Hand-over note after the visit to a toy brand

The customer sells toys under its own name and has them made under contract. For next season it wants a mini quadcopter in a rugby-ball-shaped cage, for children indoors, that flies, rolls along the floor at about 1 m/s and climbs walls. It expects to sell 200,000 a year.

What they asked for:

- It must fit the insert of their gift box, 150 x 105 x 105 mm, ready to fly.
- Flying mass is at most 35 g, battery included. There is no payload.
- It must give 0.07 h (a little over 4 minutes) of lively flight, at a mean draw of 12 W from one 3.7 V lithium cell.
- The cell is charged outside the toy from their USB lead, which can be ordered with any two-pole plug. A parent changes the cell without tools, and it must not fall out in a tumble.
- It works with their 2.4 GHz handset at 30 m.
- Bumping a flat wall or ceiling must not bring the blades into contact with anything.
- A jammed propeller must not burn out its motor.
- It should survive a 1 m drop onto a hard floor, whichever way it lands.

The price aim is US$7 ex works, packed, without the handset. They were firm on this, because the shelf price is already printed in the catalogue.

The maker is a plastics moulder that also assembles toys. Its moulds open along one line only, with no side slides. Assembly is by hand on a bench line with simple presses, screwdrivers and soldering irons, so nothing may need alignment by eye to better than a few tenths of a millimetre.

The designer's answer:

**What the toy has to carry**

I plan for 31 g, which leaves 4 g under the limit. Each rotor then holds 7.75 g in a hover, and climbing a wall needs a good margin above that.

For the drop I assume that the cage gives 10 mm. A 1 m fall is then a mean of 100 times gravity. Airframe and axle weigh about 24.5 g, so 24 N passes between them and the cage, 12 N at each end.

**A cage that turns by itself**

A cage fixed to the airframe would carry the rotors round as it rolled. So the cage turns freely on a cross axle. The airframe pitches about that axle and its thrust pulls the cage along, with no wheel motor. The cell is the heaviest low item, 7.5 mm below the axle, and helps to keep the airframe upright.

Two domes, each free on its own bearing, would save the tie rods. But about 0.25 mm of play over a 9 mm bearing lets a dome tilt by 0.03 rad. The rib beside a blade, 18 mm inboard of the bearing's middle, would come 0.5 mm closer. Six rods therefore tie the domes into one body on two bearings about 80 mm apart. Splitting the cage through the axle instead would put joints in the rolling rings.

**Rotors set the cage's size**

Propellers of 36.5 mm at a pitch of 40.5 mm leave 4 mm between tips. The tips reach 38.5 mm fore and aft at 12.1 mm above the axle, so they sweep a radius of √(38.5² + 12.1²) = 40.4 mm. The ribs pass about 2 mm outside that. The two rings are 95 mm across and the cage is 135 mm long.

The price decides the motors. Brushless ones would last longer, but each needs a three-phase driver. A brushed coreless motor of 6 x 14 mm needs one MOSFET and drives its propeller directly. I expect 12 g of lift at 36,000 rpm for 0.63 mN m, which is 2.4 W at the shaft. The ideal power for that lift and disc is 0.8 W, so the blade need only be one-third efficient. The motor gives 3.7 V / 6,283 rad/s = 0.59 mN m per ampere, or 0.68 mN m at 1.15 A before its own losses. With voltage drops, I estimate 49 g of lift on a full cell and 43 g on a half-empty one.

**A short axle and long sleeves**

The axle could reach the domes' hubs. That would add about 44 mm of wire, or 1.4 g, and raise the bending lever by three quarters. Instead a nylon sleeve stands inward from each hub and holds a blind bush, and the axle is 85.5 mm long.

In a landing on the rings the axle ends are pushed up, and the canopy's notches hold the axle down. In a landing upside down they are pressed the other way, against the frame's bed. That lever is the longer one, 30.3 mm from the bed's end to the bush, so the stress in 2.3 mm wire is 12 x 30.3 / 1.19 = 305 MPa. That calls for steel. The peak may be twice as high, and guards could bring the airframe to 28.5 g, which makes 2 x 305 x 28.5 / 24.5 = 710 MPa. Soft stainless wire yields at about a third of that, so the axle is hard-drawn 304, ordered to yield above 710 MPa. With a headed collar it is also cheap; at 2.9 g it is the price paid in mass. The collar sits between two cheeks in the frame, centres the airframe and takes a landing on the cage's tip.

The sleeve bears the same force 20.2 mm from its hub: 12 x 20.2 / 8.5 = 29 MPa, or 67 MPa at the axle's peak. Moist nylon yields at about 45 MPa, so the sleeve needs a thicker section or a glass-filled grade, which has to be worked out.

At 1 m/s the cage turns at 200 rpm, and the axle rubs at 0.024 m/s. A dry nylon bush is enough, and ball bearings would be wasted money.

**Frame and shells without slides**

The frame is PA6, moulded along the motors' axes. Each can of 6 mm is pressed from above into a slit cup that narrows to 5.8 mm, lands on two ledges and is caught by two hooks. The hooks reach 0.3 mm over the can on prongs 4.2 mm long and 0.9 mm thick, a strain of 1.5 x 0.9 x 0.3 / 4.2² = 2.3 %. Nylon takes that once.

The arms are channels, open below, that hide the motor leads. Canopy and lower shell are ABS with 1 mm walls, parted level with the axle. Three screws clamp the frame between them. The nose screw carries the largest share of a landing on the rings: 24 x 16.5 / 35.3 = 11 N.

At 200,000 a year, moulding suits all the plastic pieces. Domes, sleeves and bushes open along the axle. The rods are moulded lying down, with the slits of their snap heads along the pull.

**A cell that slides in and stays**

A 250 mAh cell of 7 x 17 x 27 mm holds 0.925 Wh. It slides in from the rear between two rails and drops behind a 0.6 mm sill, where a sloping foam pad holds it. A tab lifts its tail by 2 degrees to free it.

Full throttle takes 4 x 1.15 = 4.6 A. A plug at 1.25 mm pitch would be smaller but is rated at about 1 A, so I use a BT2.0 pair for 9 A. The controller holds each motor to 1.5 A, 6 A in all. The cell's 25 C rating allows 6.25 A.

**Bought parts and wires**

Motors, cell with plug, socket, slide switch, label and five 1.4 mm tapping screws are bought. The flight board is 0.8 mm FR4 on two pegs and two screws.

Eight motor leads leave the cups at the bottom, run under the arms, rise past the board's cut corners and enter it from above. A 28 mm aerial wire, close to a quarter wave at 2.4 GHz, lies under the canopy. No wire crosses to the cage.

**Order on the bench**

1. Lay the axle into the frame, stick on the pad and press in the motors.
2. Screw down the board and solder the leads from above.
3. Close the shells with three screws from below.
4. Start the spacers on the shafts and press them home with the propellers. One pip marks a clockwise blade and its arm, two an anticlockwise one.
5. Press sleeves and bushes into the domes, and snap six rods into one dome.
6. Slide that half onto the axle, then snap the other dome on, socket by socket.
7. Slide the cell in between two rods and plug it in.

For service, squeezing the rods' split heads outside one ring frees that dome.

**Check against the brief**

- Size: met without the guards, 135 x 95 x 95 mm in an insert of 150 x 105 x 105 mm. The wider cage has still to be drawn.
- Mass: met by estimate without the guards, 31 g. Whether they, the wider cage and the stronger sleeves keep within the other 4 g has to be worked out.
- Flight time: 0.925 / 12 = 0.077 h from the nominal capacity. The 10 % margin is thin, so to be tested.
- Rolling at 1 m/s and wall climbing: to be tested. Lift is 1.4 times the weight on a half-empty cell. If the guards bring the toy to 35 g, that falls to 43 / 35 = 1.2, less what their bars cost.
- Blades at a flat wall or ceiling: met for a light touch, since the cage meets either first and its ribs stay about 2 mm outside the blades. Missed for a hard one: I estimate that 1 to 3 N on the rings bends a thin rib into a blade. That is the cost of light ribs. Each propeller must therefore get a guard ring on the frame, for a bent rib to land on. The ring's stiffness and the wider cage it needs, within the box's 105 mm, have to be worked out.
- Jammed propeller: the controller stops a motor that stays at 1.5 A for 0.2 s. To be tested.
- 1 m drop: to be tested. The peak may be twice the mean, and above that the axle could take a set. The sleeves would yield sooner, so they must be strengthened first. In a landing on the front or back, the ribs reach the blades after about 2 mm, well before the cage has given 10 mm. The guards must spring with the ribs here, since a stop within 2 mm would mean 500 times gravity; a blade may then be struck, and has to survive it. Heading the axle's collar in hard-drawn wire has to be tried.
- Cell change without tools: met, since finger and thumb reach plug and tab through a gap of about 30 x 43 mm between rings and rods. Holding in a tumble: to be tested.
- Charging outside the toy: met, with their USB lead ordered to fit the BT2.0 plug.
- Range of 30 m: to be tested.
- Price: not costed. The packed toy, guards included, has to be costed against the US$7 before release. Brushed direct drive, the wire axle and the dry bushes serve it.
- No slides: met for every moulded piece drawn, as each opens along one line. The guards must be drawn to do so too.
- Hand assembly: met but for the motors, since seats, pegs, stops and lead-ins locate the pieces; pad, label and soldered leads are placed by eye, and they may sit a little off. A 6 mm can has to enter between prongs 6.1 mm apart, which is too fine, so their tops need a wider lead-in. The leads take soldering time.

Other weak spots: the cage is open enough for a finger or a thin chair leg to reach a blade. The guards must also have bars above and below, too close together for a child's finger, which cost lift and some of the 4 g in hand. Canopy and propellers come down from above, so rings and lower bars must go on between the two, and the upper bars after both. The propeller's 0.75 mm grip on the shaft must be gauged to ±0.03 mm, because it alone carries torque and lift.

The model that follows doesn't have the guards with their wider cage. They hold up its release, because a child could be cut; so does the axle, until its collar has been headed and it passes the drop, and so do the sleeves and the prongs' tops as drawn.

design.py (build123d, millimetres) builds the pieces and their assembly, and ends with product, the parts list, where each made piece names the folder of its shop programs. Its other words: bodies: what moves as one, the first standing still; joins: how the copies of a body hold; joints: a tree, each at 0 in the pose drawn; after: joints that move first; holds_by: the pair that keeps a setting, or hand, or load; stops: copies that meet at the end of a range; rolls: how it runs on the floor; cables: drawn only; order: each copy with the way it comes from, and how far; show: about six seconds of the product at work; comes_out: pulls right out; along: threaded on before the wire is fixed; yearly: how many are made in a year; spec: the ratings, loads, sizes and flows of such a product; turn: leaves its place by turning; drives: what moves each axis; balances: it walks, flies, swims or balances; tolerances: datums, sizes and fits that matter, by piece. Part 1 of 2:

FILE: design.py
"""Mini quadcopter in a rolling rugby-shaped cage. x runs along the axle, y forward, z up."""
import functools
import math

from build123d import *


UP = (Align.CENTER, Align.CENTER, Align.MIN)
DOWN = (Align.CENTER, Align.CENTER, Align.MAX)
PRESS = 0.08  # interference between moulded seats and what goes into them
CATCH_PLAY = 0.2  # behind barbs and under hooks, so that they always spring home

# Cage: stations are measured along the axle from the middle, profiles are (radius, station)
CAGE_D = 95
CAGE_LENGTH = 135
AXLE_Z = CAGE_D / 2
TIP = CAGE_LENGTH / 2
RIBS = 6
RING_FROM, RING_TO, RING_DEPTH = 15.8, 17.1, 1.2
RIB_OUTSIDE = [(43.8, RING_FROM), (41.5, 30), (35.6, 42.4), (24.6, 54.6), (11.2, 64.9), (3, 66.7)]
RIB_INSIDE = [(43.1, RING_FROM), (40.7, 29.8), (34.9, 41.9), (23.9, 54), (11, 63), (3, 64.2)]
RIB_WIDTH = 1.4  # at the ring; the draft widens it toward the tip
RIB_DRAFT = 0.6
NODE_R, TIP_NODE_R = 2.5, 2.1  # blends where ribs cross the hoop
HOOP_R, HOOP_AT, HOOP_DEPTH, HOOP_WIDTH = 35.5, 42.4, 1.2, 1.6
ROD_CIRCLE = 45.5
SOCKET_D, SOCKET_FROM = 3.9, 14.6
SOCKET_BORE, SOCKET_LEAD_IN = 2.5, 0.3
BOSS_D, BOSS_FROM = 7.3, 61.2
BOSS_RIM = 66.7
BOSS_FLOOR = 66

ROD_D = 1.9
ROD_CUFF_D, ROD_CUFF_FROM = 2.2, 11.3
ROD_COLLAR_D, ROD_COLLAR_FROM = 3.5, 13.7
ROD_NECK_D = 2.4
ROD_HEAD_D, ROD_NOSE_D, ROD_END = 3.1, 2, 18.5
ROD_SLIT, ROD_SLIT_FROM = 1.2, 14  # the slit starts inside the collar, so that the prongs are long enough to spring back

SLEEVE_D, SLEEVE_FROM = 5.1, 39
SLEEVE_SEAT_D = 4.85
SLEEVE_CORE_D, SLEEVE_WEB = 3.3, 1.2
GATE_POCKET_D, GATE_POCKET_DEPTH = 1.6, 0.5  # in the floor of the bush's seat: it takes the stub of the bush's gate, so that the bush goes home
BAND_D, BAND_FROM, BAND_TO = 5.7, 44, 49.2
BUSH_FROM = 33.5
BUSH_D = 3.6
BUSH_BORE, BUSH_FLOOR, BUSH_TO = 2.5, 43, 44
AXLE_D, AXLE_CHAMFER = 2.3, 0.2
AXLE_COLLAR_D, AXLE_COLLAR_WIDTH = 4, 1.6  # upset on the axle's middle; it centres the airframe and takes a landing on the cage's tip
END_FLOAT = 0.5
AXLE_LENGTH = 2 * BUSH_FLOOR - END_FLOAT

# Rotors: heights are measured from the axle
MOTOR_PITCH = 40.5
MOTOR_R = MOTOR_PITCH / math.sqrt(2)
MOTOR_D, MOTOR_TOP = 6, 6.8  # coreless motor 0614
MOTOR_LENGTH, MOTOR_CAP_DEPTH = 14, 0.4
SHAFT_D, SHAFT_OUT = 0.8, 6.8
# Propeller and spacer grip the shaft on a short land, so that they are pulled off with about 30 N
SPACER_SEAT, SHAFT_LAND, SHAFT_GUIDE = 0.76, 1, 0.82
PROP_SEAT, PROP_SEAT_BAND = 0.75, 0.03  # plus or minus: this land alone carries torque and lift, so it is gauged
SPACER_D, SPACER_FROM, HUB_FROM = 3, 7.3, 10.5
HUB_D, HUB_HEIGHT = 3.4, 4
HUB_BORE_DEPTH = MOTOR_TOP + SHAFT_OUT - HUB_FROM
DIMPLE_D, DIMPLE_DEPTH = 1.1, 0.25  # round the gate on top of the hub
PROP_D = 36.5
BLADE_Z, BLADE_CAMBER = 1.6, 0.025  # the mean line falls by the camber times the square of the distance from the blade's axis
BLADE = {
    1: (1.1, -1.1, 26.5, 0.95),
    2.5: (1.8, -1.9, 25, 0.95),
    4: (2.3, -2.5, 24, 0.95),
    5.7: (2.7, -3, 22.5, 0.9),
    7.4: (3, -3.3, 21, 0.9),
    9.1: (3.2, -3.5, 19.5, 0.85),
    10.8: (3.3, -3.5, 18, 0.85),
    12.5: (3.25, -3.35, 17, 0.8),
    14.2: (3.1, -3.1, 16, 0.75),
    15.7: (2.8, -2.7, 15.5, 0.7),
    17: (2.3, -2.15, 15, 0.65),
    17.8: (1.6, -1.45, 14.5, 0.6),
    PROP_D / 2: (0.6, -0.5, 14.5, 0.5),
}
BLADE_EDGE = 0.35  # thickness of the trailing edge
PIP_D, PIP_HEIGHT, PIP_PITCH, PIP_ON_BLADE, PIP_ON_ARM = 0.9, 0.2, 1.4, 4, 20.5
# name: (side, end, hand, angle at rest); hand 1 turns anticlockwise seen from above
ROTORS = {"rear right": (1, -1, -1, 17), "front left": (-1, 1, -1, 60), "rear left": (-1, -1, 1, 11), "front right": (1, 1, 1, 1)}

# Frame
FRAME_PARTING = -2.3
DECK_WIDTH, DECK_LENGTH, DECK_THICK = 21.4, 26, 1
FRAME_WALL, ROOT_R = 0.85, 0.3
ARM_WIDTH, ARM_DEPTH, ARM_EDGE = 3.2, 3.2, 0.3
ARM_FROM, ARM_FULL = 10, 13.5  # between them the arm deepens, clear of the cell
CHANNEL = ARM_WIDTH - 2 * FRAME_WALL
CUP_D, CUP_BOTTOM, CUP_TOP, CUP_DRAFT = 7.8, -8.9, 2.8, 0.6
CUP_BORE = 5.8  # at the ledges and under the hooks, where the slit cup and its prongs spring against the can
CUP_SLIT, CUP_RIB, CUP_BLEND = 2.2, 5.6, 1.5
LEDGE_GAP, LEAD_NOTCH_TOP = 3.9, -6.4
PRONG_WIDTH, PRONG_TOP, PRONG_ROOT_R = 3.1, 8.8, 0.8
HOOK_WIDTH, HOOK_REACH, HOOK_Z = 2.2, 0.3, MOTOR_TOP + CATCH_PLAY
SADDLE_D, CHEEK_LENGTH, COLLAR_PLAY = 4.4, 2.5, 0.1  # the axle's bed, and the cheeks on both sides of its collar
KEEL_LENGTH, KEEL_Z = 13, -4.5  # the rim is deeper under the axle's bed
ROOF_RIB_X, ROOF_RIB_Z = 3.5, -2.7  # two ramps lead the cell's nose under the pad, high enough for a swollen cell to cross the sill
POST_D, POST_X, POST_Y, PEG_D = 3, 8.4, 3.8, 1.2
SCREW_POSTS = [(POST_X, POST_Y), (-POST_X, -POST_Y)]
PEG_POSTS = [(-POST_X, POST_Y), (POST_X, -POST_Y)]
RESTS, REST_D = [(6.1, -11.9), (-6.1, -11.9)], 1.4  # under the board where plug and switch are pushed
RISER_R = 14.3  # where the motor leads rise past the board's corners

# Screws
SCREW_D, PILOT_D, CLEAR_D = 1.4, 1.1, 1.6  # tapping screws for plastics
BOARD_SCREW, SHELL_SCREW = 4, 5
NOSE_SCREW = (0, 18.8)
TAIL_SCREWS = [(8.8, -16.5), (-8.8, -16.5)]
SHELL_SCREWS = [NOSE_SCREW, *TAIL_SCREWS]
SCREW_BOSS_D, PILOT_DEPTH = 3, 5.3

# Shells: an outline is its right half from the middle of the tail to the tip of the nose, (x, y)
WALL = 1
SEAM = [(0, -18.4), (11.8, -20.3), (12.8, -10), (13.7, 2), (13.6, 10), (11.5, 15.9), (7, 19.2), (3, 21.2), (0, 22)]
CHIN = [(0, -18.3), (11.7, -20.2), (12.7, -10), (13.6, 2), (13.45, 9.9), (11.3, 15.6), (7, 18.7), (3, 19.8), (0, 20.1)]
FLOOR = [(0, -18), (11.3, -19.8), (12.2, -10), (13, 1), (12.8, 8), (11, 13), (7.6, 15.1), (3, 15.6), (0, 15.7)]
LIP_Z, CHIN_Z, FLOOR_Z, FLOOR_R = -2.1, -3.2, -12, 2.8
SHELL_DRAFT = 1.5
ROOF_X = [0, 3.5, 7, 11, 16]
ROOF = [  # y, heights at ROOF_X
    (-22, (7.4, 7.2, 6.2, 6.0, 5.6)),
    (-14, (8.7, 8.4, 7.3, 6.7, 5.6)),
    (-6, (10.3, 10.0, 8.8, 7.3, 5.0)),
    (2, (11.1, 10.8, 9.9, 8.0, 4.6)),
    (10, (10.6, 10.3, 9.5, 7.8, 4.4)),
    (18, (7.4, 7.1, 6.4, 5.2, 2.8)),
    (26, (2.0, 1.8, 1.3, 0.5, -1.0)),
]
SHOULDER_R = 1.6
WINDOW_WIDTH, WINDOW_HEIGHT = 9.8, 6.1
VENTS = [  # corners of the right-hand pair
    [(1.4, 1.8), (2.9, -3.6), (5.9, -6), (6.3, -4.9), (4.2, -2.8), (3.1, 1.8)],
    [(4.5, -14.6), (5.1, -16.1), (8, -15.9), (7.2, -14.2)],
]
RELIEF = 0.3  # height of the raised panel and the chevrons on the canopy
PANEL = [(0, -11.2), (4, -11.4), (9.8, -7.2), (7.7, -5.6), (5.3, 6.6), (0, 8.2)]
CHEVRONS, CHEVRON_PITCH, CHEVRON_WIDTH, CHEVRON_REACH = 3, 2.2, 1.2, 3.6
FIN_THICK = 0.9
FINS = [(2.9, -18.2, 8.7, -9), (10.7, -19.3, 7.2, -4)]  # on the tail: x, rear end, top, front end
AXLE_NOTCH_D, ARM_NOTCH_R = 2.7, 18
FLANK = SEAM[3][0] - WALL / 2  # middle of the wall where the body is widest
GUIDE_RIBS = [(-6, 12), (5.5, 12.65)]  # y and reach of the ribs that locate the canopy
GUIDE_THICK, GUIDE_DROP = 1, 1.2
BRIDGE_Z, BRIDGE_Y, FLOOR_END = -2.7, -19.4, -12
SLOT_ROWS, SLOT_PITCH, SLOT_FIRST, SLOT_X = 4, 6, -7.2, 6.2
SLOT_LENGTH, SLOT_WIDTH, SLOT_ANGLE = 6.8, 2.1, 22
KEEL_SLOT_FROM, KEEL_SLOT_TO, KEEL_SLOT_WIDTH = -8.7, 13.3, 2.4
EYE_HOLE_X, EYE_HOLE_Z, EYE_HOLE_WIDTH, EYE_HOLE_HEIGHT = 3.85, -7.5, 2.2, 3.2
GROOVE_D = 3
LUG_D, MOUTH_WIDTH = 3.6, 20.8
SEAT_Z = -DECK_THICK - WALL  # under the heads of the shell screws
STICKER_D, STICKER_Y = 11, 0.4

# Board and supply
BOARD_Z, BOARD_THICK = 3.6, 0.8
BOARD_TOP = BOARD_Z + BOARD_THICK
BOARD_WIDTH, BOARD_REAR, BOARD_FRONT = 21, -13.5, 14
BOARD_CORNER = 19.5  # x + y along the cut corners, where the motor leads pass
TONGUE_WIDTH, TONGUE_END = 9.2, -18.3
SOCKET_Y = -18.2  # mouth of the battery socket
SOCKET_WIDTH, SOCKET_DEPTH, SOCKET_HEIGHT, POLE_PITCH, POLE_D = 6.2, 4.8, 3.4, 2, 1
LEG_Y, LEG_HOLE = -12.6, 1.2  # the socket's legs pass through the board
SOCKET_LEGS = [(side * POLE_PITCH / 2, LEG_Y) for side in (1, -1)]
PLUG_WIDTH, PLUG_HEIGHT, PLUG_IN, PLUG_OUT, PLUG_KEY = 5, 2.2, 3.8, 7, 0.6  # the cell's plug
GRIP_RIBS, GRIP_PITCH, GRIP_RIB = 3, 1.6, (0.8, 0.4)  # on its sides, for finger and thumb: length and height
PLUG_Z = BOARD_Z - SOCKET_HEIGHT / 2
SWITCH_Y, SWITCH_TRAVEL = -16.1, 1.5  # slide switch PCM12
SWITCH_SIZE = (6.7, 2.6, 1.4)
SWITCH_PEGS, SWITCH_PEG_D, SWITCH_PEG_HOLE = [(1.5, -0.33), (-1.5, -0.33)], 0.75, 0.9
CELL_THICK, CELL_WIDTH, CELL_LENGTH, CELL_FRONT = 7, 17, 27, 14
CELL_Z = FLOOR_Z + WALL
CELL_EDGE_R, CELL_NOSE_R = 2, 1.4
GUARD_LENGTH, GUARD_THICK = 2, 4.5  # the protection board under its tape
TAB_SIZE = (8, 14, 0.15)  # the tape runs on as a pull tab
RAIL_PLAY, RAIL_THICK, RAIL_HEIGHT, RAIL_FLARE_Y = 0.4, 0.9, 4, -8  # the cell's guides, which open toward the mouth
SILL_WIDTH, SILL_HEIGHT, SILL_ANGLE = 13, 0.6, 75  # the pad holds the cell down behind it, and its face is too steep for a knock to climb
SILL_Y = CELL_FRONT - CELL_LENGTH + GUARD_LENGTH - 0.1
CELL_LIFT = 2  # degrees by which the tab lifts the cell's tail over the sill
PAD_SIZE, PAD_R, PAD_FROM, PAD_SLOPE = (10, 9, 3), 1.5, 3, 8  # its seat slopes, so that the foam itself is a ramp
LEAD_D, LEAD_PITCH, LEAD_PAD_PITCH, LEAD_BEND = 0.6, 0.7, 1.5, 1.9
LEAD_HOLE_R = RISER_R - 2 * LEAD_BEND
CELL_LEAD_D = 1.1  # 24 AWG
AERIAL_AT, AERIAL_BEND = (0.5, 12.7), 2


def tan(degrees):
    return math.tan(math.radians(degrees))


def half_section(points):
    """A closed (radius, height) outline, ready to be revolved about z."""
    with BuildSketch(Plane.XZ) as section:
        Polygon(*points, align=None)
    return section.sketch


# ---------------------------------------------------------------- cage

def rib_half_width(station):
    return RIB_WIDTH / 2 + (station - RING_FROM) * tan(RIB_DRAFT)


def between_ribs(station, reach, corner=0):
    """The gap between two ribs at a station, out to a radius."""
    with BuildSketch(Plane.XY.offset(station)) as gap:
        apex = rib_half_width(station) / math.sin(math.pi / RIBS)
        Polygon((apex, 0), (apex + reach, -reach * tan(180 / RIBS)), (apex + reach, reach * tan(180 / RIBS)), align=None)
        if corner:
            Circle(reach, mode=Mode.INTERSECT)
            fillet([v for v in gap.vertices() if abs(v.Y) > 1], corner)
    return gap.sketch


def make_dome():
    hoop_foot, hoop_inside = HOOP_AT - HOOP_WIDTH / 2 + 0.2, HOOP_R - HOOP_DEPTH / 2 + 0.15
    with BuildPart() as wide_window:
        loft([between_ribs(RING_FROM - 1, CAGE_D / 2), between_ribs(hoop_foot, CAGE_D / 2)])
        fillet([e for e in wide_window.edges().group_by(Axis.Z)[-1] if abs(e.center().Y) > 1], NODE_R)
    with BuildPart() as tip_window:
        start, end = HOOP_AT - 3, TIP + 1
        loft([between_ribs(start, hoop_inside + 3 * tan(RIB_DRAFT), TIP_NODE_R), between_ribs(end, hoop_inside - (end - HOOP_AT) * tan(RIB_DRAFT), TIP_NODE_R)])
    with BuildPart() as socket:
        with BuildSketch(Plane.XY.offset(RING_FROM + 0.15)):  # web that blends the socket into the ring
            with BuildLine():
                ThreePointArc((ROD_CIRCLE + 0.9, 4.2), (ROD_CIRCLE + 0.3, 2.5), (ROD_CIRCLE - 0.9, 1.5))
                mirror(about=Plane.XZ)
                Line((ROD_CIRCLE - 0.9, 1.5), (ROD_CIRCLE - 0.9, -1.5))
                Polyline((ROD_CIRCLE + 0.9, 4.2), (ROD_CIRCLE + 1.4, 0), (ROD_CIRCLE + 0.9, -4.2))
            make_face()
            with Locations((RIB_OUTSIDE[0][0], 0)):  # foot of the rib
                Rectangle(1, RIB_WIDTH - 0.1)
        extrude(amount=RING_TO - RING_FROM - 0.3)
        with Locations((ROD_CIRCLE, 0, SOCKET_FROM)):
            Cylinder(SOCKET_D / 2, RING_TO - SOCKET_FROM, align=UP)

    with BuildPart() as dome:
        with BuildSketch(Plane.XZ):
            with BuildLine():
                for side in (RIB_OUTSIDE, RIB_INSIDE):
                    ThreePointArc(*side[:3])
                    ThreePointArc(*side[2:5])
                    Line(*side[4:])
                Line(RIB_OUTSIDE[0], RIB_INSIDE[0])
                Line(RIB_OUTSIDE[-1], RIB_INSIDE[-1])
            make_face()
        revolve(axis=Axis.Z)
        with PolarLocations(0, RIBS, 180 / RIBS):
            add(wide_window.part, mode=Mode.SUBTRACT)
            add(tip_window.part, mode=Mode.SUBTRACT)
        with BuildSketch(Plane.XZ) as rings:
            with Locations((HOOP_R, HOOP_AT)):
                Rectangle(HOOP_DEPTH, HOOP_WIDTH)
            fillet([v for v in rings.vertices() if (v.X - HOOP_R) * (v.Y - HOOP_AT) > 0], 0.3)
            with Locations((CAGE_D / 2 - RING_DEPTH / 2, (RING_FROM + RING_TO) / 2)):
                RectangleRounded(RING_DEPTH, RING_TO - RING_FROM, 0.3)
        revolve(axis=Axis.Z)
        with PolarLocations(0, RIBS):
            add(socket.part)
        with PolarLocations(ROD_CIRCLE, RIBS):
            with Locations((0, 0, SOCKET_FROM)):
                Cylinder(SOCKET_BORE / 2, RING_TO - SOCKET_FROM, align=UP, mode=Mode.SUBTRACT)
                Cone(SOCKET_BORE / 2 + SOCKET_LEAD_IN, SOCKET_BORE / 2, 1.5 * SOCKET_LEAD_IN, align=UP, mode=Mode.SUBTRACT)
        boss, seat = BOSS_D / 2, (SLEEVE_SEAT_D - PRESS) / 2
        revolve(half_section([(0, TIP), (boss / 3, TIP), (boss, BOSS_RIM), (boss - 0.07, BOSS_FROM), (seat + 0.3, BOSS_FROM),
                              (seat, BOSS_FROM + 0.4), (seat, BOSS_FLOOR), (0, BOSS_FLOOR)]), Axis.Z)
    return dome.part


def make_tie_rod():
    shoulder, barb = SOCKET_FROM, RING_TO + CATCH_PLAY
    half = [(0, ROD_D / 2), (ROD_CUFF_FROM, ROD_D / 2), (ROD_CUFF_FROM, ROD_CUFF_D / 2), (ROD_COLLAR_FROM - 0.2, ROD_CUFF_D / 2),
            (ROD_COLLAR_FROM + 0.1, ROD_COLLAR_D / 2), (shoulder, ROD_COLLAR_D / 2), (shoulder, ROD_NECK_D / 2), (barb, ROD_NECK_D / 2),
            (barb, ROD_HEAD_D / 2), (barb + 0.2, ROD_HEAD_D / 2)]
    with BuildPart() as rod:
        with BuildSketch():
            with BuildLine():
                Polyline((ROD_END, ROD_NOSE_D / 2), (ROD_END, 0), (0, 0), *half)
                RadiusArc(half[-1], (ROD_END, ROD_NOSE_D / 2), 2.5)
            make_face()
            mirror(about=Plane.YZ)
        revolve(axis=Axis.X)
        with BuildSketch(Plane.YZ.offset(barb), Plane.YZ.offset(-ROD_END)):  # the heads are oval: closed, they are as round as the neck
            Circle(ROD_HEAD_D)
            SlotOverall(ROD_HEAD_D + 0.02, ROD_NECK_D + 0.02, rotation=90, mode=Mode.SUBTRACT)
        extrude(amount=ROD_END - barb, mode=Mode.SUBTRACT)
        with BuildSketch(Plane.XZ):  # the slits let the heads close as they pass the sockets
            with Locations((ROD_END + ROD_SLIT, 0), (-ROD_END - ROD_SLIT, 0)):
                SlotOverall(2 * (ROD_END + ROD_SLIT - ROD_SLIT_FROM), ROD_SLIT)
        extrude(amount=ROD_HEAD_D, both=True, mode=Mode.SUBTRACT)
    return rod.part


def make_hub_sleeve():
    outside, band, seat, bore, core = SLEEVE_D / 2, BAND_D / 2, SLEEVE_SEAT_D / 2, (BUSH_D - PRESS) / 2, SLEEVE_CORE_D / 2
    with BuildPart() as sleeve:
        revolve(half_section([
            (0, BUSH_TO + GATE_POCKET_DEPTH), (GATE_POCKET_D / 2 - 0.1, BUSH_TO + GATE_POCKET_DEPTH), (GATE_POCKET_D / 2, BUSH_TO),
            (bore, BUSH_TO), (bore, SLEEVE_FROM + 0.3), (bore + 0.1, SLEEVE_FROM),
            (outside - 0.05, SLEEVE_FROM), (outside, BAND_FROM), (band - 0.05, BAND_FROM), (band, BAND_TO), (outside, BAND_TO),
            (seat, BOSS_FROM), (seat, BOSS_FLOOR - 0.4), (seat - 0.15, BOSS_FLOOR),
            (core + 0.1, BOSS_FLOOR), (core - 0.1, BUSH_TO + SLEEVE_WEB), (0, BUSH_TO + SLEEVE_WEB)]), Axis.Z)
    return sleeve.part


def make_axle_bush():
    outside, bore = BUSH_D / 2, BUSH_BORE / 2
    with BuildPart() as bush:
        flare = (SLEEVE_FROM - BUSH_FROM) * tan(0.6)  # only the seat and the running length are without draft
        revolve(half_section([(0, BUSH_FLOOR), (bore, BUSH_FLOOR), (bore, SLEEVE_FROM), (bore + flare, BUSH_FROM + 0.3), (bore + flare + 0.1, BUSH_FROM),
                              (outside + flare, BUSH_FROM), (outside, SLEEVE_FROM),
                              (outside, BUSH_TO - 0.3), (outside - 0.3, BUSH_TO), (0, BUSH_TO)]), Axis.Z)
    return bush.part


def make_axle():
    with BuildPart() as axle:
        Cylinder(AXLE_D / 2, AXLE_LENGTH)
        Cylinder(AXLE_COLLAR_D / 2, AXLE_COLLAR_WIDTH)
        rims = axle.edges().filter_by(GeomType.CIRCLE)
        ends, collar = rims.sort_by(Axis.Z), rims.group_by(Edge.length)[-1]
        chamfer([ends[0], ends[-1], *collar], AXLE_CHAMFER)
    return axle.part


# ---------------------------------------------------------------- rotors

def mean_line(radius, ahead):
    """Height of the blade's mean line, so far ahead of the blade's axis."""
    return BLADE_Z + ahead * tan(BLADE[radius][2]) - BLADE_CAMBER * ahead ** 2


def aerofoil(radius, hand):
    """A four-digit section on the mean line: round nose, thickest at a third of the chord, thin trailing edge."""
    leading, trailing, _, thick = BLADE[radius]
    upper, lower = [], []
    for s in (0, 0.02, 0.08, 0.2, 0.4, 0.6, 0.8, 1):
        ahead = leading + s * (trailing - leading)
        half = 5 * (thick - BLADE_EDGE / 3) * (0.2969 * s ** 0.5 - 0.126 * s - 0.3516 * s ** 2 + 0.2843 * s ** 3 - 0.1036 * s ** 4) + s * BLADE_EDGE / 2
        upper.append((hand * ahead, mean_line(radius, ahead) + half))
        lower.append((hand * ahead, mean_line(radius, ahead) - half))
    with BuildSketch(Plane.YZ.offset(radius)) as section:
        with BuildLine():
            add(Edge.make_spline([Vector(p) for p in upper[:0:-1] + lower], parameters=list(range(2 * len(upper) - 1))))
            Line(lower[-1], upper[-1])
        make_face()
    return section.sketch


def pips(hand):
    """The mark of a hand, in a row along +x. It stands on z = 0, and reaches a little below."""
    with BuildPart() as marks:
        with Locations(*[(k * PIP_PITCH, 0, PIP_HEIGHT) for k in range(1 if hand < 0 else 2)]):
            Cone(PIP_D / 2 + 0.1, PIP_D / 2 - 0.1, 2 * PIP_HEIGHT, align=DOWN)
    return marks.part


def shaft_bore(seat_d, depth):
    """Lead-in, guide and, at the far end, the land that grips."""
    guide, seat, land = SHAFT_GUIDE / 2, seat_d / 2, depth - SHAFT_LAND
    return half_section([(0, 0), (guide + 0.2, 0), (guide, 0.3), (guide, land - 0.2), (seat, land), (seat, depth), (0, depth)])


def propeller(hand):
    with BuildPart() as blade:
        loft([aerofoil(radius, hand) for radius in BLADE])
        with Locations((PIP_ON_BLADE, 0, BLADE_Z + BLADE[PIP_ON_BLADE][3] / 2 - 0.05)):
            with Locations(Rotation(hand * BLADE[PIP_ON_BLADE][2], 0, 0)):
                add(pips(hand))
    with BuildPart() as prop:
        Cylinder(HUB_D / 2, HUB_HEIGHT, align=UP)
        fillet(prop.edges().sort_by(Axis.Z)[-1], 1)
        with PolarLocations(0, 2):
            add(blade.part)
        revolve(shaft_bore(PROP_SEAT, HUB_BORE_DEPTH), Axis.Z, mode=Mode.SUBTRACT)  # the shaft's end stops on the floor of the bore
        with Locations((0, 0, HUB_HEIGHT)):
            Cone(DIMPLE_D / 2 - 0.1, DIMPLE_D / 2, DIMPLE_DEPTH, align=DOWN, mode=Mode.SUBTRACT)
    return prop.part


def make_propeller_cw():
    return propeller(-1)


def make_propeller_ccw():
    return propeller(1)


def make_propeller_spacer():
    with BuildPart() as spacer:
        Cylinder(SPACER_D / 2, HUB_FROM - SPACER_FROM, align=UP)
        revolve(shaft_bore(SPACER_SEAT, HUB_FROM - SPACER_FROM), Axis.Z, mode=Mode.SUBTRACT)
    return spacer.part


def make_motor_can():
    with BuildPart() as can:
        Cylinder(MOTOR_D / 2, MOTOR_LENGTH, align=DOWN)
        fillet(can.edges().group_by(Axis.Z)[-1], 0.2)
        Cylinder(1.1, 0.2, align=UP)  # nose of the front bearing
        with Locations((0, 0, -MOTOR_LENGTH)):
            Cylinder(MOTOR_D / 2 - 0.5, MOTOR_CAP_DEPTH, align=UP, mode=Mode.SUBTRACT)  # the brush cap lies inside the rim
        with Locations((0, 0, 0.2)):
            Hole(SHAFT_D / 2 + 0.03, MOTOR_LENGTH - 1.5)
    return can.part


def make_motor_shaft():
    with BuildPart() as shaft:
        with Locations((0, 0, SHAFT_OUT)):
            Cylinder(SHAFT_D / 2, SHAFT_OUT + MOTOR_LENGTH - 2, align=DOWN)
        chamfer(shaft.edges().group_by(Axis.Z)[-1], 0.1)
    return shaft.part


# ---------------------------------------------------------------- frame

def cup_rooms():
    """The motor's room in two parts with opposite draft: what opens upward, and the strip under the hooks that opens downward."""
    floor, hook = MOTOR_TOP - MOTOR_LENGTH, HOOK_Z
    with BuildPart() as wedge:
        with BuildSketch(Plane.XZ):
            Polygon((-LEDGE_GAP / 2 - 0.1, CUP_BOTTOM), (LEDGE_GAP / 2 + 0.1, CUP_BOTTOM), (HOOK_WIDTH / 2, hook), (-HOOK_WIDTH / 2, hook), align=None)
        extrude(amount=CUP_D, both=True)
    with BuildPart() as upward:
        with Locations((0, 0, floor)):
            Cone(CUP_BORE / 2, CUP_BORE / 2 + (PRONG_TOP - floor) * tan(CUP_DRAFT), PRONG_TOP - floor, rotation=(0, 0, 90), align=UP)
        add(wedge.part, mode=Mode.SUBTRACT)
    with BuildPart() as downward:
        with Locations((0, 0, hook)):
            Cone(CUP_BORE / 2 + (hook - CUP_BOTTOM) * tan(CUP_DRAFT), CUP_BORE / 2, hook - CUP_BOTTOM, align=DOWN)
        add(wedge.part, mode=Mode.INTERSECT)
    return upward.part, downward.part


def motor_cup():
    """One cup about its motor's axis, with +x pointing away from the body."""
    with BuildPart() as cup:
        with BuildSketch(Plane.XY.offset(FRAME_PARTING)) as foot:
            Circle(CUP_D / 2)
            Rectangle(CUP_RIB, ARM_WIDTH, align=(Align.MAX, Align.CENTER))
            fillet([v for v in foot.vertices() if -CUP_D / 2 < v.X < 0], CUP_BLEND)
            with Locations((-CUP_D / 2 + 0.1, 0)):  # the leads climb between two ribs
                Rectangle(CUP_RIB, CHANNEL, align=(Align.MAX, Align.CENTER), mode=Mode.SUBTRACT)
        extrude(amount=CUP_BOTTOM - FRAME_PARTING, taper=CUP_DRAFT)
        with Locations((0, 0, FRAME_PARTING)):
            Cone(CUP_D / 2, CUP_D / 2 - (PRONG_TOP - FRAME_PARTING) * tan(CUP_DRAFT), PRONG_TOP - FRAME_PARTING, align=UP)
        with BuildSketch(Plane.XZ) as cuts:
            # two prongs stay standing above the cup, and two slits let its lower half spring
            Polygon((PRONG_WIDTH / 2 + 0.1, CUP_TOP), (CUP_D, CUP_TOP), (CUP_D, PRONG_TOP), (PRONG_WIDTH / 2, PRONG_TOP), align=None)
            fillet(cuts.vertices().group_by(Axis.Y)[0].sort_by(Axis.X)[0], PRONG_ROOT_R)
            mirror(about=Plane.YZ)
            Polygon((-CUP_SLIT / 2 - 0.15, CUP_BOTTOM), (CUP_SLIT / 2 + 0.15, CUP_BOTTOM), (CUP_SLIT / 2, FRAME_PARTING), (-CUP_SLIT / 2, FRAME_PARTING), align=None)
        extrude(amount=CUP_D, both=True, mode=Mode.SUBTRACT)
        for room in cup_rooms():  # leaves two ledges for the can's rim to land on
            add(room, mode=Mode.SUBTRACT)
        with Locations((0, 0, CUP_BOTTOM)):  # way out for the leads
            Box(CUP_D / 2 + 0.2, CHANNEL - 0.1, LEAD_NOTCH_TOP - CUP_BOTTOM, align=(Align.MAX, Align.CENTER, Align.MIN), mode=Mode.SUBTRACT)
    with BuildPart() as hooks:  # they snap over the can's top
        back, tip, hook = CUP_BORE / 2 + 0.35, MOTOR_D / 2 - HOOK_REACH, HOOK_Z
        revolve(half_section([(back, hook), (tip, hook), (tip, hook + 0.5), (back - 0.15, PRONG_TOP - 0.2), (back, PRONG_TOP - 0.2)]), Axis.Z)
        Box(HOOK_WIDTH, CUP_D, 2 * PRONG_TOP, mode=Mode.INTERSECT)
        add(cup.part)
    return hooks.part


def frame_arm():
    """One arm with its cup, along +x: a channel that is open below."""
    with BuildPart() as arm:
        cup, rib = MOTOR_R - CUP_BORE / 2 - 0.25, MOTOR_R - CUP_RIB + 0.3
        with BuildSketch(Plane.XZ):
            Polygon((ARM_FROM, 0), (ARM_FROM, FRAME_PARTING), (ARM_FULL, -ARM_DEPTH), (rib, -ARM_DEPTH), (rib, FRAME_PARTING), (cup, FRAME_PARTING), (cup, 0), align=None)
        extrude(amount=ARM_WIDTH / 2, both=True)
        chamfer(arm.edges().filter_by(Axis.X).group_by(Axis.Z)[-1], ARM_EDGE)
        with Locations((ARM_FROM + 1, 0, -DECK_THICK)):
            Box(MOTOR_R - CUP_D / 2 + 0.1 - ARM_FROM - 1, CHANNEL, ARM_DEPTH, align=(Align.MIN, Align.CENTER, Align.MAX), mode=Mode.SUBTRACT)
        with Locations((MOTOR_R, 0, 0)):
            add(motor_cup())
    return arm.part


def deck_outline():
    with BuildSketch() as deck:
        RectangleRounded(DECK_WIDTH, DECK_LENGTH, 1)
        for x, y in SHELL_SCREWS:  # ears that the shell screws clamp
            with Locations((x, y - math.copysign(4, y))):
                SlotCenterToCenter(8, SCREW_BOSS_D + 0.2, rotation=90)
    return deck.sketch


def pad_seat():
    """The sloping face that the pad is stuck to; its origin is the middle of the pad's rear edge."""
    return Location((0, PAD_FROM, -DECK_THICK), (-PAD_SLOPE, 0, 0))


def make_frame():
    with BuildPart() as frame:
        extrude(deck_outline(), -DECK_THICK)
        with BuildSketch(Plane.XY.offset(-DECK_THICK)):  # stiffening rim
            RectangleRounded(DECK_WIDTH, DECK_LENGTH, 1)
            Rectangle(DECK_WIDTH - 2 * FRAME_WALL, DECK_LENGTH - 2 * FRAME_WALL, mode=Mode.SUBTRACT)
        extrude(amount=FRAME_PARTING + DECK_THICK)
        with BuildSketch(Plane.YZ.offset(DECK_WIDTH / 2), Plane.YZ.offset(FRAME_WALL - DECK_WIDTH / 2)):
            Polygon((-KEEL_LENGTH / 2, FRAME_PARTING), (-SADDLE_D / 2, KEEL_Z), (SADDLE_D / 2, KEEL_Z), (KEEL_LENGTH / 2, FRAME_PARTING), align=None)
        extrude(amount=FRAME_WALL, dir=(-1, 0, 0))
        with PolarLocations(0, 4, 45):
            add(frame_arm())
            with Locations((ARM_FROM + 1, 0, -DECK_THICK)):  # the channels run through the rim
                Box(8, CHANNEL, ARM_DEPTH, align=(Align.MIN, Align.CENTER, Align.MAX), mode=Mode.SUBTRACT)
            with Locations((RISER_R + 0.2, 0, 0)):  # and open upward at the board's corners
                Box(LEAD_BEND, CHANNEL, 2 * DECK_THICK, mode=Mode.SUBTRACT)
        for side, end, hand, _ in ROTORS.values():
            with Locations(Plane(along_arm(side, end, PIP_ON_ARM, 0, 0), x_dir=(side, end, 0))):
                add(pips(hand))
        # roof of the cell's bay: the pad's sloping seat, hollowed from above, and two ramps that lead to it
        width, length, _ = PAD_SIZE
        with BuildSketch(Plane.YZ):
            Polygon((PAD_FROM, -DECK_THICK), (DECK_LENGTH / 2 - 0.5, -DECK_THICK), (DECK_LENGTH / 2 - 0.5, -DECK_THICK - length * tan(PAD_SLOPE)),
                    (PAD_FROM + length, -DECK_THICK - length * tan(PAD_SLOPE)), align=None)
        extrude(amount=width / 2 + 0.2, both=True)
        with BuildSketch(Plane.YZ):
            Polygon((PAD_FROM + 1, 0), (PAD_FROM + length, 0), (PAD_FROM + length, (1 - length) * tan(PAD_SLOPE)), align=None)
        extrude(amount=width / 2 + 0.2 - FRAME_WALL, both=True, mode=Mode.SUBTRACT)
        with BuildSketch(Plane.YZ.offset(ROOF_RIB_X), Plane.YZ.offset(-ROOF_RIB_X)):
            Polygon((0.5 - DECK_LENGTH / 2, -DECK_THICK), (0.5 - DECK_LENGTH / 2, FRAME_PARTING), (0, ROOF_RIB_Z), (PAD_FROM - 0.5, ROOF_RIB_Z), (PAD_FROM - 0.4, -DECK_THICK), align=None)
        extrude(amount=FRAME_WALL / 2, both=True)
        # the axle is laid into a half-round bed, with its collar between two cheeks; the canopy holds it down
        pocket = AXLE_COLLAR_WIDTH + COLLAR_PLAY
        Cylinder(SADDLE_D / 2, DECK_WIDTH - FRAME_WALL, rotation=(0, 90, 0))
        Box(DECK_WIDTH, SADDLE_D, SADDLE_D, align=UP, mode=Mode.SUBTRACT)
        Box(pocket + 2 * CHEEK_LENGTH, SADDLE_D, AXLE_COLLAR_D / 2, align=UP)
        Cylinder(AXLE_D / 2, DECK_WIDTH, rotation=(0, 90, 0), mode=Mode.SUBTRACT)
        with BuildSketch(Plane.YZ):
            Polygon((-AXLE_D / 2, 0), (AXLE_D / 2, 0), (AXLE_D / 2 + 0.2, AXLE_COLLAR_D / 2), (-AXLE_D / 2 - 0.2, AXLE_COLLAR_D / 2), align=None)
        extrude(amount=DECK_WIDTH / 2, both=True, mode=Mode.SUBTRACT)
        Box(pocket, SADDLE_D + 0.2, 2 * SADDLE_D, mode=Mode.SUBTRACT)
        chamfer([e for e in frame.edges().filter_by(Axis.Y) if abs(e.center().Z - AXLE_COLLAR_D / 2) < 0.01 and abs(e.center().X) < pocket], 0.3)
        # posts for the board
        with Locations(*SCREW_POSTS, *PEG_POSTS):
            Cone(POST_D / 2, POST_D / 2 - 0.07, BOARD_Z, align=UP)
        with Locations(*RESTS):
            Cone(REST_D / 2, REST_D / 2 - 0.07, BOARD_Z, align=UP)
        roots = [Vector(place) for place in SCREW_POSTS + PEG_POSTS + RESTS]
        fillet([e for e in frame.edges().filter_by(GeomType.CIRCLE) if any((e.arc_center - root).length < 0.01 for root in roots)], ROOT_R)
        with Locations(*[(x, y, BOARD_Z) for x, y in PEG_POSTS]):
            Cylinder(PEG_D / 2, BOARD_THICK, align=UP)
            with Locations((0, 0, BOARD_THICK)):
                Cone(PEG_D / 2, PEG_D / 2 - 0.25, 0.4, align=UP)
        with Locations(*[(x, y, -DECK_THICK) for x, y in PEG_POSTS]):  # cored from below
            Cone(0.75, 0.65, BOARD_Z, align=UP, mode=Mode.SUBTRACT)
        with Locations(*[(x, y, BOARD_Z) for x, y in SCREW_POSTS]):
            Hole(PILOT_D / 2, BOARD_SCREW - 0.1)
        with Locations(*SHELL_SCREWS):
            Hole(CLEAR_D / 2, DECK_THICK)
    return frame.part


# ---------------------------------------------------------------- shells

def plan(half, z, inset=0):
    """A shell's outline at height z, drawn in by inset: hollow tail, two flanks and the nose."""
    ring = [Vector(x, y) for x, y in half] + [Vector(-x, y) for x, y in half[-2:0:-1]]
    points = []
    for before, point, after in zip(ring[-1:] + ring[:-1], ring, ring[1:] + ring[:1]):
        a, b = (Vector(-way.Y, way.X).normalized() for way in (point - before, after - point))
        points.append(point + (a + b) * (inset / (1 + a.dot(b))))
    with BuildSketch(Plane.XY.offset(z)) as outline:
        with BuildLine():
            ThreePointArc(points[-1], points[0], points[1])
            Spline(*points[1:7])
            Spline(*points[6:11])
            Spline(*points[10:])
        make_face()
    return outline.sketch


@functools.cache
def canopy_body(inset=0):
    """The solid canopy, or with an inset the room inside it."""
    low, high = -2 * bool(inset), 13
    with BuildPart() as roof:
        for y, heights in ROOF:
            right = [(x, z - 1.08 * inset) for x, z in zip(ROOF_X, heights)]
            with BuildSketch(Plane.XZ.offset(-y)):
                with BuildLine():
                    crown = Spline(*[(-x, z) for x, z in right[:0:-1]], *right)
                    Polyline(crown @ 1, (ROOF_X[-1], -5), (-ROOF_X[-1], -5), crown @ 0)
                make_face()
        loft()
    with BuildPart() as body:
        loft([plan(SEAM, z, inset + z * tan(SHELL_DRAFT)) for z in (low, high)], ruled=True)
        add(roof.part, mode=Mode.INTERSECT)
        crown = body.faces().sort_by(Axis.Z)[-1]
        fillet(crown.edges(), SHOULDER_R - inset)
    return body.part


@functools.cache
def canopy_skin():
    """The solid canopy with its raised panel, its chevrons and the fins on its tail."""
    with BuildPart() as relief:
        with BuildSketch(Plane.XY.offset(5)):
            Polygon(*PANEL, align=None)
            (corner_x, corner_y), (_, tip_y) = PANEL[-2:]
            wing_x, wing_y = CHEVRON_REACH, tip_y + (corner_y - tip_y) * CHEVRON_REACH / corner_x
            with Locations(*[(0, (k + 1) * CHEVRON_PITCH) for k in range(CHEVRONS)]):
                Polygon((0, tip_y - CHEVRON_WIDTH), (wing_x, wing_y - CHEVRON_WIDTH), (wing_x, wing_y), (0, tip_y), align=None)
            mirror(about=Plane.YZ)
        extrude(amount=8, dir=(0, 0, 1))
        with Locations((0, 0, RELIEF)):
            add(canopy_body(), mode=Mode.INTERSECT)
    with BuildPart() as skin:
        add(canopy_body())
        add(relief.part)
        for x, rear, top, front in FINS:
            with BuildSketch(Plane.YZ.offset(x), Plane.YZ.offset(-x)) as fin:
                Polygon((rear, 4), (front, 4), (front, top), (rear + 0.1, top), align=None)
                fillet(fin.vertices().group_by(Axis.Y)[-1], 0.8)
            extrude(amount=FIN_THICK / 2, both=True)
    return skin.part


def canopy_openings():
    with BuildPart() as openings:
        with BuildSketch(Plane.XY.offset(5)) as vents:
            for corners in VENTS:
                Polygon(*corners, align=None)
            fillet(vents.vertices(), 0.25)
            mirror(about=Plane.YZ)
        extrude(amount=8, dir=(0, 0, 1))
        with BuildSketch(Plane.XZ.offset(-SEAM[0][1] - 1.6)) as window:  # for the battery socket and the switch
            with Locations((0, -1)):
                Trapezoid(WINDOW_WIDTH + 0.2, WINDOW_HEIGHT + 1, 90 - SHELL_DRAFT, align=(Align.CENTER, Align.MIN))
            chamfer(window.vertices().group_by(Axis.Y)[-1], 0.7)
        extrude(amount=4)
        with Locations(*[(x, 0, (AXLE_D - AXLE_NOTCH_D) / 2) for x in (FLANK, -FLANK)]):  # their crowns bear on the axle
            Cylinder(AXLE_NOTCH_D / 2, 3, rotation=(0, 90, 0))
    return openings.part


def canopy_fittings():
    """Screw bosses with their ties, and the ribs whose ends locate the canopy in the lower shell."""
    with BuildPart() as fittings:
        with BuildSketch():
            with Locations(*SHELL_SCREWS):
                Circle(SCREW_BOSS_D / 2)
            with Locations(NOSE_SCREW):
                Rectangle(GUIDE_THICK, 5, align=(Align.CENTER, Align.MIN))
            for x, y in TAIL_SCREWS:
                with Locations((x, y)):
                    Rectangle(GUIDE_THICK, 4, align=(Align.CENTER, Align.MAX))
                    Rectangle(4, GUIDE_THICK, align=(Align.MIN if x > 0 else Align.MAX, Align.CENTER))
            for y, reach in GUIDE_RIBS:
                with Locations((reach + 0.5, y), (-reach - 0.5, y)):
                    Rectangle(3, GUIDE_THICK)
        extrude(amount=11, taper=-0.6)
        add(canopy_body(WALL / 2), mode=Mode.INTERSECT)
        for y, reach in GUIDE_RIBS:
            with BuildSketch(Plane.XZ.offset(-y)):
                Polygon((reach - 1, 0), (reach - 1, -GUIDE_DROP), (reach - 0.2, -GUIDE_DROP), (reach, -GUIDE_DROP + 0.3), (reach, 0), align=None)
                mirror(about=Plane.YZ)
            extrude(amount=GUIDE_THICK / 2, both=True)
        with Locations(*SHELL_SCREWS):
            Cylinder(PILOT_D / 2, PILOT_DEPTH, align=UP, mode=Mode.SUBTRACT)
    return fittings.part


def make_canopy():
    with BuildPart() as canopy:
        add(canopy_skin())
        add(canopy_body(WALL), mode=Mode.SUBTRACT)
        add(canopy_fittings())
        add(canopy_openings(), mode=Mode.SUBTRACT)
    return canopy.part


@functools.cache
def belly_body(inset=0):
    """The solid lower shell, or with an inset the room inside it."""
    levels = [(SEAM, inset, inset - inset * tan(SHELL_DRAFT)), (SEAM, LIP_Z + inset, inset - (LIP_Z + inset) * tan(SHELL_DRAFT)),
              (CHIN, CHIN_Z + 0.8 * inset, inset), (FLOOR, FLOOR_Z + inset, inset)]
    with BuildPart() as body:
        loft([plan(*level) for level in levels], ruled=True)
        fillet(body.faces().sort_by(Axis.Z)[0].edges().sort_by(Axis.Y)[1:], FLOOR_R - inset)
    return body.part


def battery_mouth():
    """What is cut from the tail under the bridge, so that the cell slides in."""
    with BuildPart() as mouth:
        with BuildSketch(Plane.YZ):
            Polygon((FLOOR_END + 0.8, FLOOR_Z - 1), (BRIDGE_Y, BRIDGE_Z), (BRIDGE_Y - 5, BRIDGE_Z), (BRIDGE_Y - 5, FLOOR_Z - 1), align=None)
        extrude(amount=15, both=True)
        with BuildSketch(Plane.XY.offset(BRIDGE_Z)):
            with Locations((0, TAIL_SCREWS[0][1] + LUG_D / 2 + 0.1)):
                Rectangle(MOUTH_WIDTH, 8, align=(Align.CENTER, Align.MAX))
        extrude(amount=FLOOR_Z - BRIDGE_Z, taper=-CUP_DRAFT)
    return mouth.part


def tail_lugs_outline():
    with BuildSketch() as lugs:
        for x, y in TAIL_SCREWS:
            with Locations((x, y)):
                with Locations((math.copysign(LUG_D / 2, x), -LUG_D / 2)):
                    RectangleRounded(2 * LUG_D, 2 * LUG_D, LUG_D / 2 - 0.4)
    return lugs.sketch


def belly_fittings():
    """The nose boss, the lugs of the tail screws, the rails that guide the cell and the sill that keeps it in."""
    with BuildPart() as fittings:
        with Locations((*NOSE_SCREW, -DECK_THICK)):
            Cone(GROOVE_D / 2 + WALL + 0.1, GROOVE_D / 2 + WALL - 0.1, -FLOOR_Z - DECK_THICK, align=DOWN)
        extrude(tail_lugs_outline().moved(Location((0, 0, SEAT_Z))), WALL, dir=(0, 0, 1))
        for x, y in TAIL_SCREWS:  # the flank is filled out under each lug
            with Locations((math.copysign(MOUTH_WIDTH / 2 + 1.5, x), y + LUG_D / 2, SEAT_Z)):
                Box(3, 2 * LUG_D, SEAT_Z - FLOOR_Z, align=(Align.CENTER, Align.MAX, Align.MAX))
        rail, mouth_y = CELL_WIDTH / 2 + RAIL_PLAY, TAIL_SCREWS[0][1] + LUG_D / 2
        with BuildSketch(Plane.XY.offset(FLOOR_Z)):
            Polygon((rail, CELL_FRONT + 3), (rail, RAIL_FLARE_Y), (MOUTH_WIDTH / 2 + 0.2, mouth_y - 0.2), (FLANK, mouth_y - 0.2),
                    (FLANK, RAIL_FLARE_Y - 1), (rail + RAIL_THICK + 0.1, RAIL_FLARE_Y - 1), (rail + RAIL_THICK + 0.1, CELL_FRONT + 3), align=None)
            mirror(about=Plane.YZ)
        extrude(amount=WALL + RAIL_HEIGHT, taper=CUP_DRAFT)
        crest = SILL_Y - SILL_HEIGHT / tan(SILL_ANGLE)
        with BuildSketch(Plane.YZ):  # steep toward the cell, a ramp toward the mouth
            Polygon((SILL_Y, CELL_Z - 0.2), (SILL_Y, CELL_Z), (crest, CELL_Z + SILL_HEIGHT), (crest - 0.4, CELL_Z + SILL_HEIGHT), (crest - 2, CELL_Z - 0.2), align=None)
        extrude(amount=SILL_WIDTH / 2, both=True)
        add(belly_body(WALL / 2), mode=Mode.INTERSECT)
    return fittings.part


def belly_eyes():
    with BuildPart() as eyes:
        with BuildSketch(Plane.XZ.offset(-FLOOR[-1][1] + 1)):
            with Locations((EYE_HOLE_X, EYE_HOLE_Z), (-EYE_HOLE_X, EYE_HOLE_Z)):
                RectangleRounded(EYE_HOLE_WIDTH, EYE_HOLE_HEIGHT, 0.4)
        extrude(amount=-7)
    return eyes.part


def belly_slots():
    """Cooling slots; their outer ends run under the cell's rails."""
    with BuildPart() as slots:
        with BuildSketch(Plane.XY.offset(CELL_Z)):
            with Locations(*[(SLOT_X, SLOT_FIRST + row * SLOT_PITCH) for row in range(SLOT_ROWS)]):
                SlotOverall(SLOT_LENGTH, SLOT_WIDTH, rotation=-SLOT_ANGLE)
            mirror(about=Plane.YZ)
            with Locations((0, (KEEL_SLOT_FROM + KEEL_SLOT_TO) / 2)):
                SlotOverall(KEEL_SLOT_TO - KEEL_SLOT_FROM, KEEL_SLOT_WIDTH, rotation=90)
        extrude(amount=WALL + 0.5, dir=(0, 0, -1))
    return slots.part


def belly_openings():
    """The notches for the arms and the axle."""
    with BuildPart() as openings:
        with PolarLocations(ARM_NOTCH_R, 4, 45):
            with Locations((0, 0, -ARM_DEPTH - 0.1)):
                Box(8, ARM_WIDTH + 0.3, ARM_DEPTH + 1, align=UP)
        with Locations((FLANK, 0, 0), (-FLANK, 0, 0)):
            Cylinder(AXLE_NOTCH_D / 2, 3, rotation=(0, 90, 0))
    return openings.part


def belly_screw_ways():
    with BuildPart() as ways:
        with Locations((*NOSE_SCREW, SEAT_Z)):
            Cone(GROOVE_D / 2 + 0.1, GROOVE_D / 2, SEAT_Z - FLOOR_Z, align=DOWN)
        with Locations(*[(x, y, SEAT_Z) for x, y in SHELL_SCREWS]):
            Cylinder(CLEAR_D / 2, WALL, align=UP)
    return ways.part


def make_lower_shell():
    with BuildPart() as shell:
        add(belly_body())
        add(belly_body(WALL), mode=Mode.SUBTRACT)
        add(belly_fittings())
        for opening in (battery_mouth(), belly_eyes(), belly_slots(), belly_openings(), belly_screw_ways()):
            add(opening, mode=Mode.SUBTRACT)
    return shell.part


def make_sticker():
    with BuildPart() as sticker:
        Cylinder(STICKER_D / 2, 0.1, align=DOWN)
    return sticker.part


# ---------------------------------------------------------------- board and supply

def along_arm(side, end, out, across, z):
    """A point on the arm toward (side, end): out from the middle, across to its left, at height z."""
    return Vector(side * out - end * across, end * out + side * across, 0) / math.sqrt(2) + Vector(0, 0, z)


BOARD_HALF = [(TONGUE_WIDTH / 2, TONGUE_END), (TONGUE_WIDTH / 2, BOARD_REAR), (BOARD_CORNER + BOARD_REAR, BOARD_REAR),
              (BOARD_WIDTH / 2, BOARD_WIDTH / 2 - BOARD_CORNER), (BOARD_WIDTH / 2, BOARD_CORNER - BOARD_WIDTH / 2), (BOARD_CORNER - BOARD_FRONT, BOARD_FRONT)]
BOARD_HOLES = [(at, CLEAR_D) for at in SCREW_POSTS] + [(at, PEG_D + 0.1) for at in PEG_POSTS]


def board_outline():
    with BuildSketch() as outline:
        Polygon(*BOARD_HALF, *[(-x, y) for x, y in BOARD_HALF[::-1]], align=None)
        fillet(outline.vertices(), 0.5)
    return outline.sketch


def make_flight_board():
    with BuildPart() as board:
        extrude(board_outline(), BOARD_THICK)
        for at, d in BOARD_HOLES:
            with Locations(at):
                Hole(d / 2)
        with Locations(*SOCKET_LEGS):
            Hole(LEG_HOLE / 2)
        with Locations(*[(x, SWITCH_Y + y) for x, y in SWITCH_PEGS]):
            Hole(SWITCH_PEG_HOLE / 2)
    return board.part


def plug_section(play=0):
    """Two corners are cut off, so that the plug goes in one way up only."""
    with BuildSketch(Plane.XZ) as section:
        Rectangle(PLUG_WIDTH + play, PLUG_HEIGHT + play)
        chamfer(section.vertices().group_by(Axis.Y)[0], PLUG_KEY)
    return section.sketch

def make_battery_socket():
    """Its mouth is at the origin; its poles run along +y and bend up into the board."""
    leg, bend = LEG_Y - SOCKET_Y, 0.7
    with BuildPart() as socket:
        Box(SOCKET_WIDTH, SOCKET_DEPTH, SOCKET_HEIGHT, align=(Align.CENTER, Align.MIN, Align.CENTER))
        extrude(plug_section(0.1), PLUG_IN, dir=(0, 1, 0), mode=Mode.SUBTRACT)
        for x, _ in SOCKET_LEGS:
            with BuildLine():
                FilletPolyline((x, 0.8, 0), (x, leg, 0), (x, leg, SOCKET_HEIGHT / 2 + BOARD_THICK + 0.5), radius=bend)
            with BuildSketch(Plane.XZ.offset(-0.8)):
                with Locations((x, 0)):
                    Circle(POLE_D / 2)
            sweep()
    return socket.part


def make_battery_plug():
    with BuildPart() as plug:
        Box(SOCKET_WIDTH, PLUG_OUT, SOCKET_HEIGHT, align=(Align.CENTER, Align.MAX, Align.CENTER))
        chamfer(plug.edges().filter_by(Axis.Y).group_by(Axis.Z)[0], PLUG_KEY)
        length, height = GRIP_RIB
        with Locations(*[(0, k * GRIP_PITCH + length / 2 - PLUG_OUT, PLUG_KEY / 2) for k in range(GRIP_RIBS)]):
            Box(SOCKET_WIDTH + 2 * height, length, SOCKET_HEIGHT - PLUG_KEY)
        extrude(plug_section(), PLUG_IN - 0.1, dir=(0, 1, 0))
        with BuildSketch(Plane.XZ):  # sprung contacts, which grip the poles
            with GridLocations(POLE_PITCH, 0, 2, 1):
                Circle(POLE_D / 2 - 0.02)
        extrude(amount=-PLUG_IN, mode=Mode.SUBTRACT)
    return plug.part


def make_switch_case():
    length, depth, height = SWITCH_SIZE
    with BuildPart() as case:
        Box(length, depth, height, align=UP)
        with Locations(*SWITCH_PEGS):
            Cylinder(SWITCH_PEG_D / 2, 0.5, align=DOWN)
        with Locations((0, 0, height / 2)):
            Box(3 + SWITCH_TRAVEL, depth - 1, height - 0.4, mode=Mode.SUBTRACT)
            Box(1.4 + SWITCH_TRAVEL, depth, height - 0.4, align=(Align.CENTER, Align.MAX, Align.CENTER), mode=Mode.SUBTRACT)
    return case.part


def make_switch_slider():
    _, depth, height = SWITCH_SIZE
    with BuildPart() as slider:
        with Locations((0, 0, height / 2)):
            Box(3, depth - 1.1, height - 0.5)
            Box(1.3, depth / 2 + 1.5, height - 0.5, align=(Align.CENTER, Align.MAX, Align.CENTER))
    return slider.part


def make_cell():
    """Lies on z = 0 with its front end at y = 0; the protection board is taped to its rear end."""
    with BuildPart() as cell:
        Box(CELL_WIDTH, CELL_LENGTH - GUARD_LENGTH, CELL_THICK, align=(Align.CENTER, Align.MAX, Align.MIN))
        fillet(cell.edges().filter_by(Axis.Y), CELL_EDGE_R)
        fillet(cell.faces().sort_by(Axis.Y)[-1].edges(), CELL_NOSE_R)
        with Locations((0, GUARD_LENGTH - CELL_LENGTH, CELL_THICK / 2)):
            Box(CELL_WIDTH - 2, GUARD_LENGTH, GUARD_THICK, align=(Align.CENTER, Align.MAX, Align.CENTER))
        fillet(cell.faces().sort_by(Axis.Y)[0].edges(), 0.6)
        width, length, thick = TAB_SIZE
        with BuildSketch(Plane.XY.offset((CELL_THICK - GUARD_THICK) / 2 + 0.7)):
            with Locations((0, -CELL_LENGTH - length)):
                RectangleRounded(width, length + GUARD_LENGTH, 1.5, align=(Align.CENTER, Align.MIN))
        extrude(amount=thick)
    return cell.part


def make_battery_pad():
    with BuildPart() as pad:
        with BuildSketch():
            RectangleRounded(*PAD_SIZE[:2], PAD_R)
        extrude(amount=PAD_SIZE[2])
    return pad.part


def tapping_screw(length):
    with BuildPart() as screw:
        revolve(half_section([(0, -length), (0.15, -length), (SCREW_D / 2, 1.1 - length), (SCREW_D / 2, 0), (1.35, 0), (1.35, 0.65), (0.95, 1.15), (0, 1.15)]), Axis.Z)
        with Locations((0, 0, 1.15)):
            for turn in (0, 90):
                Box(1.5, 0.35, 0.7, rotation=(0, 0, turn), align=DOWN, mode=Mode.SUBTRACT)
    return screw.part


def make_board_screw():
    return tapping_screw(BOARD_SCREW)


def make_shell_screw():
    return tapping_screw(SHELL_SCREW)


# ---------------------------------------------------------------- assembly

def at(x=0, y=0, z=0, turn=(0, 0, 0)):
    """A place measured from the middle of the axle."""
    return Location((x, y, AXLE_Z + z), turn)


def on_rotor(name, z):
    side, end, _, angle = ROTORS[name]
    return at(side * MOTOR_PITCH / 2, end * MOTOR_PITCH / 2, z, (0, 0, angle))


CAGE_SIDES = [Location(Plane((0, 0, AXLE_Z), x_dir=(0, 1, 0), z_dir=(side, 0, 0))) for side in (1, -1)]
CW, CCW = ([name for name, rotor in ROTORS.items() if rotor[2] == hand] for hand in (-1, 1))

if __name__ == "__main__":
    dome, sleeve, bush, rod = make_dome(), make_hub_sleeve(), make_axle_bush(), make_tie_rod()
    can, shaft, spacer = make_motor_can(), make_motor_shaft(), make_propeller_spacer()
    prop_cw, prop_ccw = make_propeller_cw(), make_propeller_ccw()
    board_screw, shell_screw = make_board_screw(), make_shell_screw()
    assembly = Compound(children=[
        at() * make_frame(),  # Frame-1
        at() * make_canopy(),  # Canopy-1
        at() * make_lower_shell(),  # Lower shell-1
        CAGE_SIDES[0] * make_axle(),  # Axle-1
        at(z=BOARD_Z) * make_flight_board(),  # Flight board-1
        at(0, SOCKET_Y, PLUG_Z) * make_battery_socket(),  # Battery socket-1
        at(0, SWITCH_Y, BOARD_TOP) * make_switch_case(),  # Switch case-1
        at(-SWITCH_TRAVEL / 2, SWITCH_Y, BOARD_TOP) * make_switch_slider(),  # Switch slider-1
        at(0, CELL_FRONT, CELL_Z) * make_cell(),  # Cell-1
        at(0, SOCKET_Y, PLUG_Z) * make_battery_plug(),  # Battery plug-1
        at() * pad_seat() * Pos(0, PAD_SIZE[1] / 2, -PAD_SIZE[2]) * make_battery_pad(),  # Battery pad-1
        at(0, STICKER_Y, FLOOR_Z) * make_sticker(),  # Inspection sticker-1
        *[at(x, y, BOARD_TOP) * board_screw for x, y in SCREW_POSTS],  # Board screw
        *[at(x, y, SEAT_Z, (180, 0, 0)) * shell_screw for x, y in SHELL_SCREWS],  # Shell screw
        *[on_rotor(name, MOTOR_TOP) * can for name in CW],  # CW motor can
        *[on_rotor(name, MOTOR_TOP) * shaft for name in CW],  # CW motor shaft
        *[on_rotor(name, MOTOR_TOP) * can for name in CCW],  # CCW motor can
        *[on_rotor(name, MOTOR_TOP) * shaft for name in CCW],  # CCW motor shaft
        *[on_rotor(name, SPACER_FROM) * spacer for name in ROTORS],  # Propeller spacer
        on_rotor("rear right", HUB_FROM) * prop_cw,  # Black CW propeller-1
        on_rotor("front left", HUB_FROM) * prop_cw,  # White CW propeller-1
        on_rotor("rear left", HUB_FROM) * prop_ccw,  # Black CCW propeller-1
        on_rotor("front right", HUB_FROM) * prop_ccw,  # White CCW propeller-1
        *[side * dome for side in CAGE_SIDES],  # Dome
        *[side * sleeve for side in CAGE_SIDES],  # Hub sleeve
        *[side * bush for side in CAGE_SIDES],  # Axle bush
        *[at(turn=(k * 360 / RIBS, 0, 0)) * Pos(0, ROD_CIRCLE, 0) * rod for k in range(RIBS)],  # Tie rod
    ])


def spot(point, way, body="airframe"):
    """A cable's point and heading, measured from the middle of the axle."""
    point = Vector(point) + Vector(0, 0, AXLE_Z)
    return [body, [round(v, 2) for v in point], [round(v, 3) for v in Vector(way).normalized()]]
